We supply cable accessories to panel builders and battery installers. They need an open-barrel ring lug: the fitter lays a stripped cable in it, crimps it shut and bolts it to a busbar, battery terminal or earth stud.

1. Volume is 1,000,000 a year, supplied loose and uncrimped.
2. It takes stranded copper cable of 6 to 16 mm², with bare bundles up to 5.8 mm across. Fitters strip 12 mm.
3. The open jaws of our customers' crimpers pass a barrel up to 13.5 mm wide and 10 mm high.
4. It fits an M8 stud under a flat washer 16 mm across, which must seat flat. The nut is tightened to as much as 15 N m.
5. It must lie flat on a wide bar when used bare. With a sleeve shrunk over the barrel it must still lie flat where the stud is up to 13 mm from the bar's edge.
6. It carries 80 A continuously on 16 mm² cable, losing no more than 1 W in the lug and its two joints together.
7. It survives a fault of 900 A for one second.
8. With 16 mm² cable it holds a straight pull of 450 N without parting or letting go.
9. It is at most 36 mm long and 6 g in mass.
10. It works in dry enclosures, in circuits up to 1,000 V. The installer provides insulation and spacing. Bagged stock must not tarnish within a year.
11. The maker is a press shop. Its largest free press is 25 t, and its dies make one piece a stroke.

---

**1. What the lug has to survive**

- **Clamping.** At 15 N m an M8 stud pulls about 15 / (0.2 × 0.008) = 9.4 kN. The metal under the washer must not yield.
- **Fault current.** Copper stands about 143 A per mm² for one second, so 900 A needs 6.3 mm² at the narrowest place.
- **Pull.** The 450 N enters along the cable, above the plane of the ring, so it bends the lug as well as stretching it.
- **Crimping.** The wings must bend once, a long way, without cracking.

**2. One piece of copper, with its back in one plane**

A separate barrel brazed to a flat ring would put a joint in the current path and add an operation a million times a year. I fold ring and barrel from one piece of strip instead.

The height of the barrel is the next choice.

- **Barrel set down**, so that the cable pulls in line with the ring. A crimped 16 mm² conductor is about 4.5 mm across, so its centre lies 1.3 + 2.25 − 0.65 = 2.9 mm above the ring's middle plane. The floor would have to drop 2.9 mm behind the contact face, and the lug would rock on a wide bar.
- **Barrel raised 1 mm**, to make room for a sleeve. The lever grows from 2.9 to 3.9 mm, and the bending with it by a third.
- **Back flat from end to end.** This lies flat on a wide bar. A sleeved barrel must then start beyond the bar's edge, which decision 6 provides for. I take this one.

**3. Half-hard copper, 1.3 mm thick**

The material is copper ETP in temper R240, which yields at about 180 MPa. Annealed copper can yield below 100 MPa and would sink under the washer. Brass conducts about a quarter as well: the 0.15 W lost in the metal (see the check) would reach 0.6 W, and the joints would take the total over 1 W.

Thickness is held from both sides, on the same outline:

- At 1.0 mm the two sides of the ring total 5.8 mm², good for about 820 A. That fails the fault.
- At 1.6 mm the lug weighs about 6.3 g. That fails the mass limit.
- At 1.3 mm it weighs 5.1 g.

**4. The ring**

The hole is 8.6 mm, which leaves 0.3 mm a side round the stud. The palm is 14.5 mm wide, just inside the 16 mm washer; copper beyond the washer would not be pressed. The rim is 2.95 mm, over twice the thickness, so it pierces cleanly.

Less the rounded edges, the two sides of the ring total 7.5 mm². That is the smallest section in the lug. The washer bears on at least 78 mm², so the pressure is 9.4 kN / 78 = 120 MPa, below yield.

**5. A barrel that closes on the largest cable and enters the jaws**

The barrel is a U, 9.7 mm wide inside and 12.3 mm outside, with parallel wings.

- **Girth.** It is 23.5 mm from tip to tip at mid thickness, or 21.5 mm along the inside. A loose 5.8 mm bundle is 18.2 mm round, so the wings can wrap it and still turn in. A girth of 26 mm would make the wings 10.3 mm high, too tall for the jaws. These are 9.0 mm at the cable end.
- **Width.** At 6.7 mm inside, the same girth would stand 9.9 mm high, leaving 0.1 mm in the jaws and little room for splayed strands.
- **Length.** At 10.2 mm, a 12 mm strip shows a little copper at each end.

The girth is the same from end to end, so the crimp closes evenly. The flat of the floor widens toward the palm, so the wing tips fall 0.3 mm on the way. The tip corners have a 0.7 mm radius.

**6. The neck between curved and flat**

The neck must uncurl from the trough to a flat palm before the washer begins. Its edges are turned up 53° at the waist and reach flat 4.5 mm further on.

- **Longer:** a 6 mm neck would run under the washer's edge.
- **Shorter:** a 3 mm neck would stretch its edges by about 18% on average, against about 9% now, and half-hard copper could split.

As built, the curl ends 9.45 mm from the hole's centre. The washer reaches 8 mm, or 8.5 mm with all play taken up.

The palm tapers 10° a side, and the neck is 10.3 mm wide along the metal at the waist. A narrower neck has less edge to curl. Its section there is 13.4 mm², well above that of the ring. A 1 mm radius joins neck and wing, so no sharp corner starts a tear.

The wings' shoulders stand 14.95 mm from the hole's centre. That leaves over 1.6 mm for a sleeve beyond a bar edge at 13 mm, even with the lug pushed over on its stud.

**7. Making a million a year**

One progressive die fed from coil makes a lug a stroke. At 100 strokes a minute, the year's need takes 167 press hours.

1. **Strip.** It is 33.7 mm wide: the lug's length plus one thickness of scrap beyond the ring. The pitch is 23.5 mm, equal to the girth. Because the girth is constant, neighbouring blanks join tip to tip and the wings themselves carry the strip.
2. **Pierce.** The first station punches the hole, which then pilots the strip, and nicks the wing corners.
3. **Trim.** The third station cuts palm, neck and shoulders.
4. **Shear and form.** The fifth and last station parts the blank without scrap and drives it into a U-shaped die in the same stroke. The tightest inside bend is about 3.6 mm, far over one thickness. A shedder pin leaves a half-round print 0.1 mm deep in the floor at the cable end.
5. **Tumble and wash.** Piercing and trimming roll the edges over on the wing side, where the strands lie, and leave the burr on the contact side. Tumbling is therefore essential. The wing-side edges finish at 0.4 mm radius.
6. **Bright dip and passivate.** This slows tarnish without a coating that would insulate the faces.
7. **Gauge** hole, barrel width, burr and flatness; count and bag.

Cutting is estimated at 4 t, setting the bends at 5 t and the springs at under 1 t, which suits the 25 t press.

There are no bought parts.

**8. Fitting**

1. Isolate the circuit, cut the cable and slide on the sleeve.
2. Strip 12 mm and lay all strands in the trough, clear of the washer's seat.
3. Crimp, inspect and tug.
4. Shrink the sleeve over the barrel, ending at the shoulders and leaving neck and palm bare.
5. Fit lug, flat washer, spring washer and nut; tighten, and cleat the cable nearby.

**9. Check against the brief**

| Need | Verdict |
|---|---|
| 1. Volume, loose supply | Met: 167 press hours |
| 2. Cable 6 to 16 mm² | Largest bundle fits; grip on 6 mm², and that the half-hard wings close without cracking, to be tested |
| 3. Crimper jaws | Met: 12.3 wide, 9.0 mm high, in jaws that pass 13.5 by 10 mm |
| 4. Stud, washer, 15 N m | Met: washer clear of the curl, 120 MPa under it |
| 5. Lies flat, bare or sleeved | Met in shape, if the sleeve ends at the shoulders; burr and flatness are gauged. Crimping can bow the back, so flatness after it is to be tested |
| 6. 80 A, 1 W | To be tested. Metal: 0.0175 × 0.020 m / 15 mm² on average = 23 µΩ, or 0.15 W; about 0.6 W estimated with joints |
| 7. 900 A for 1 s | Body holds: 7.5 × 143 = about 1,070 A. Crimp and bolted face to be tested |
| 8. 450 N pull | To be tested, for the crimp's grip and the neck, which bends into line. The ring then carries 450 / 7.5 = 60 MPa |
| 9. 36 mm, 6 g | Met: 32.4 mm, 5.1 g |
| 10. Dry use, 1,000 V, tarnish | Bare lug suits installer's insulation; a year's storage to be tested |
| 11. Press and dies | Met by estimate: about 10 t, one a stroke |

Trade-offs I accept, and one point still open, the stretch of the neck's edges:

- **The neck bends in the pull test.** 450 N × 2.9 mm on a section modulus of 3.2 mm³ is about 400 MPa, so it bends into line before it carries the load straight. In service, 20 N pushed across the barrel's end already gives about 100 MPa at the washer's edge. The cable needs a cleat nearby.
- **The lug limits the fault current.** A 16 mm² cable could take about 2.3 kA for a second.
- **The neck's edges stretch about 9% on average, and more where they slope most.** R240 strip is sure of only about 8% in a tensile test, so this point stays open: before the die is cut, the stretch at the steepest place must be worked out, and the neck narrowed or eased until the metal can bear it. The first strips must be checked for splits.
- **There is no wire stop.** The fitter keeps strands off the washer's seat by eye.
- **Only 56% of the strip becomes lugs.** Interleaved rows would use more, but the dies make one piece a stroke. The trimmings are remelted.

design.py (build123d, millimetres) builds the pieces and their assembly, and ends with product, the parts list, where each made piece names the folder of its shop programs. Its other words: bodies: what moves as one, the first standing still; order: each copy with the way it comes from, and how far; stands: false if it is held, hung or bolted down; mounted: what a wall, door or bench holds; part_of: the larger machine; yearly: how many are made in a year; spec: the ratings, loads, sizes and flows of such a product; tools: tool points with their payload.

FILE: design.py
"""Open-barrel copper ring lug, 80 A, for an M8 stud and 6 to 16 mm2 cable; uncrimped, as it is sold."""

from math import cos, degrees, pi, radians, sin, tan

from build123d import *


THICKNESS = 1.3
LENGTH = 32.4
PALM_D = 14.5
HOLE_D = 8.6  # clears an M8 stud (ISO 261)
FLANK_ANGLE = 10  # taper of the palm, each side
BARREL_LENGTH = 10.2
BARREL_WIDTH = 9.7  # inside; takes stranded conductors of 6 to 16 mm2 (IEC 60228)
BARREL_GIRTH = 23.5  # tip to tip along the metal; the same from end to end, so that the crimp closes evenly
FLOOR_WIDTH = 1  # flat between the two bends, at the cable end
FLOOR_ANGLE = 4  # the flat widens in a V toward the palm, each side
NECK_LENGTH = 4.5  # ends clear of an M8 washer (ISO 7089, 16 across)
NECK_STEPS = 8
NOTCH_R = 1  # between neck and wing
TIP_R = 0.7  # corners of the wings
EDGE_R = 0.4  # roll-over of the cut edges on the wing side, as tumbled
DENT_D = 2.5  # half-round print of the shedder pin, in the floor at the cable end
DENT_DEPTH = 0.1
CONDUCTOR_D = 4.5  # 16 mm2, as crimped

HOLE_Y = LENGTH - PALM_D / 2
FLANK_Y = HOLE_Y - PALM_D / 2 * sin(radians(FLANK_ANGLE))  # the flanks meet the round end
WING_X = (BARREL_WIDTH + THICKNESS) / 2  # middle of a wing
WAIST_Y = BARREL_LENGTH + NOTCH_R
PALM_Y = WAIST_Y + NECK_LENGTH
NECK_STATIONS = [WAIST_Y + NECK_LENGTH * i / NECK_STEPS for i in range(NECK_STEPS + 1)]


def half_floor(y):
    """Half the width of the flat floor."""
    return FLOOR_WIDTH / 2 + y * tan(radians(FLOOR_ANGLE))


def half_width(y):
    """Half the width of palm and neck, along the metal; the taper eases off toward the waist."""
    ease = max(PALM_Y - y, 0) ** 3 / (3 * NECK_LENGTH**2)
    return PALM_D / 2 / cos(radians(FLANK_ANGLE)) - (HOLE_Y - y - ease) * tan(radians(FLANK_ANGLE))


def bend_radius(y):
    """Radius beside the floor, at mid thickness; through the neck it opens out until the metal is flat."""
    opening = max(y - WAIST_Y, 0) / NECK_LENGTH
    return (WING_X - half_floor(y)) / cos(opening * pi / 2) ** 2


def curl(y):
    """Degrees by which the neck's edge is turned up."""
    return degrees((half_width(y) - half_floor(y)) / bend_radius(y))


def wing_height(y):
    """From the contact face to the wing's tip: the bend, and the girth that is left above it."""
    wall = BARREL_GIRTH / 2 - half_floor(y) - bend_radius(y) * pi / 2
    return THICKNESS / 2 + bend_radius(y) + wall


def make_lug():
    """Contact face on z = 0, cable end at y = 0, wings toward +z."""
    with BuildPart() as lug:
        # Wing
        for y in (0, WAIST_Y):
            with BuildSketch(Plane.XZ.offset(-y)):
                with BuildLine():
                    bend = JernArc((half_floor(y), THICKNESS / 2), (1, 0), bend_radius(y), 90)
                    Line(bend @ 1, (WING_X, wing_height(y)))
                trace(line_width=THICKNESS)
        loft(ruled=True)

        # Shoulder and notch, cut square to the metal at the waist
        bend_centre = (half_floor(WAIST_Y), BARREL_LENGTH, bend_radius(WAIST_Y) + THICKNESS / 2)
        with BuildSketch(Location(bend_centre, (0, -curl(WAIST_Y), 0))):
            RectangleRounded(BARREL_WIDTH, NECK_LENGTH, NOTCH_R, align=Align.MIN)
        extrude(amount=BARREL_WIDTH, both=True, mode=Mode.SUBTRACT)
        fillet(lug.faces().sort_by(Axis.Z)[-1].edges().sort_by(SortBy.LENGTH)[:2], TIP_R)

        # Side of the neck
        for y in NECK_STATIONS:
            with BuildSketch(Plane.XZ.offset(-y)):
                with BuildLine():
                    if y < PALM_Y:
                        JernArc((half_floor(y), THICKNESS / 2), (1, 0), bend_radius(y), curl(y))
                    else:
                        Line((half_floor(y), THICKNESS / 2), (half_width(y), THICKNESS / 2))
                trace(line_width=THICKNESS)
        loft()
        mirror(about=Plane.YZ)

        # Palm with its stud hole, and the floor; their backs lie in one plane
        with BuildSketch():
            with BuildLine():
                side = Polyline((0, 0), *[(half_floor(y), y) for y in (0, PALM_Y)], *[(half_width(y), y) for y in (PALM_Y, FLANK_Y)])
                mirror(about=Plane.YZ)
                ThreePointArc(side @ 1, (0, LENGTH), (-half_width(FLANK_Y), FLANK_Y))
            make_face()
            with Locations((0, HOLE_Y)):
                Circle(HOLE_D / 2, mode=Mode.SUBTRACT)
        extrude(amount=THICKNESS)

        # Rounded edges: round the hole, and from the palm's end on round the whole rim
        fillet(lug.edges().filter_by(GeomType.CIRCLE).filter_by_position(Axis.Y, PALM_Y, LENGTH + 1).group_by(Axis.Z)[-1], EDGE_R)

        # Print of the shedder pin
        with BuildSketch(Plane.XY.offset(THICKNESS - DENT_DEPTH)):
            Circle(DENT_D / 2)
        extrude(amount=THICKNESS, mode=Mode.SUBTRACT)
    return lug.part


if __name__ == "__main__":
    assembly = Compound(children=[
        Location((0, 0, 0), (90, 0, 0)) * make_lug(),  # Lug-1
    ])

product = {
    "name": "Open-barrel copper ring lug, 80 A",
    "yearly": 1_000_000,
    "pieces": {"Lug": {"folder": "lug", "material": "copper ETP", "finish": "copper"}},  # half-hard strip, Cu-ETP R240
    "bodies": {"lug": ["Lug-1"]},  # the wings move once, for good, under the fitter's crimping tool
    "order": [{"put": ["Lug-1"]}],
    "stands": False,
    "mounted": ["Lug-1"],  # only the ring is clamped, under an M8 washer and nut; neck and barrel are free
    "part_of": "power cable",
    "spec": {
        "size": [PALM_D, round(wing_height(0), 1), LENGTH],
        "grams": 5.1,
        "volts": 1000,  # of the circuit; the lug has no insulation of its own
        "amps": 80,  # on 16 mm2; a thinner cable sets a lower limit
        "hz": 50,  # also 60 Hz and direct current
        "ka": 1.1,  # for one second
        "watts_lost": 0.6,  # 0.15 in the metal, the rest in crimp and bolted face
        "ip": 0,
        "mates": [["Lug-1", "lug M8"]],
        # Stud and nut belong to the installation
        "swap": {"pull": [0, -1, 0], "grip": "Lug-1", "release": "nut", "live": False, "tools": True},
        # Pull-out test along the conductor: the neck bends into line but holds; in service the cable is cleated
        "loads": [{"on": "Lug-1", "newtons": 450, "way": [0, 0, -1], "at": [0, -THICKNESS - CONDUCTOR_D / 2, BARREL_LENGTH / 2]}],
    },
}
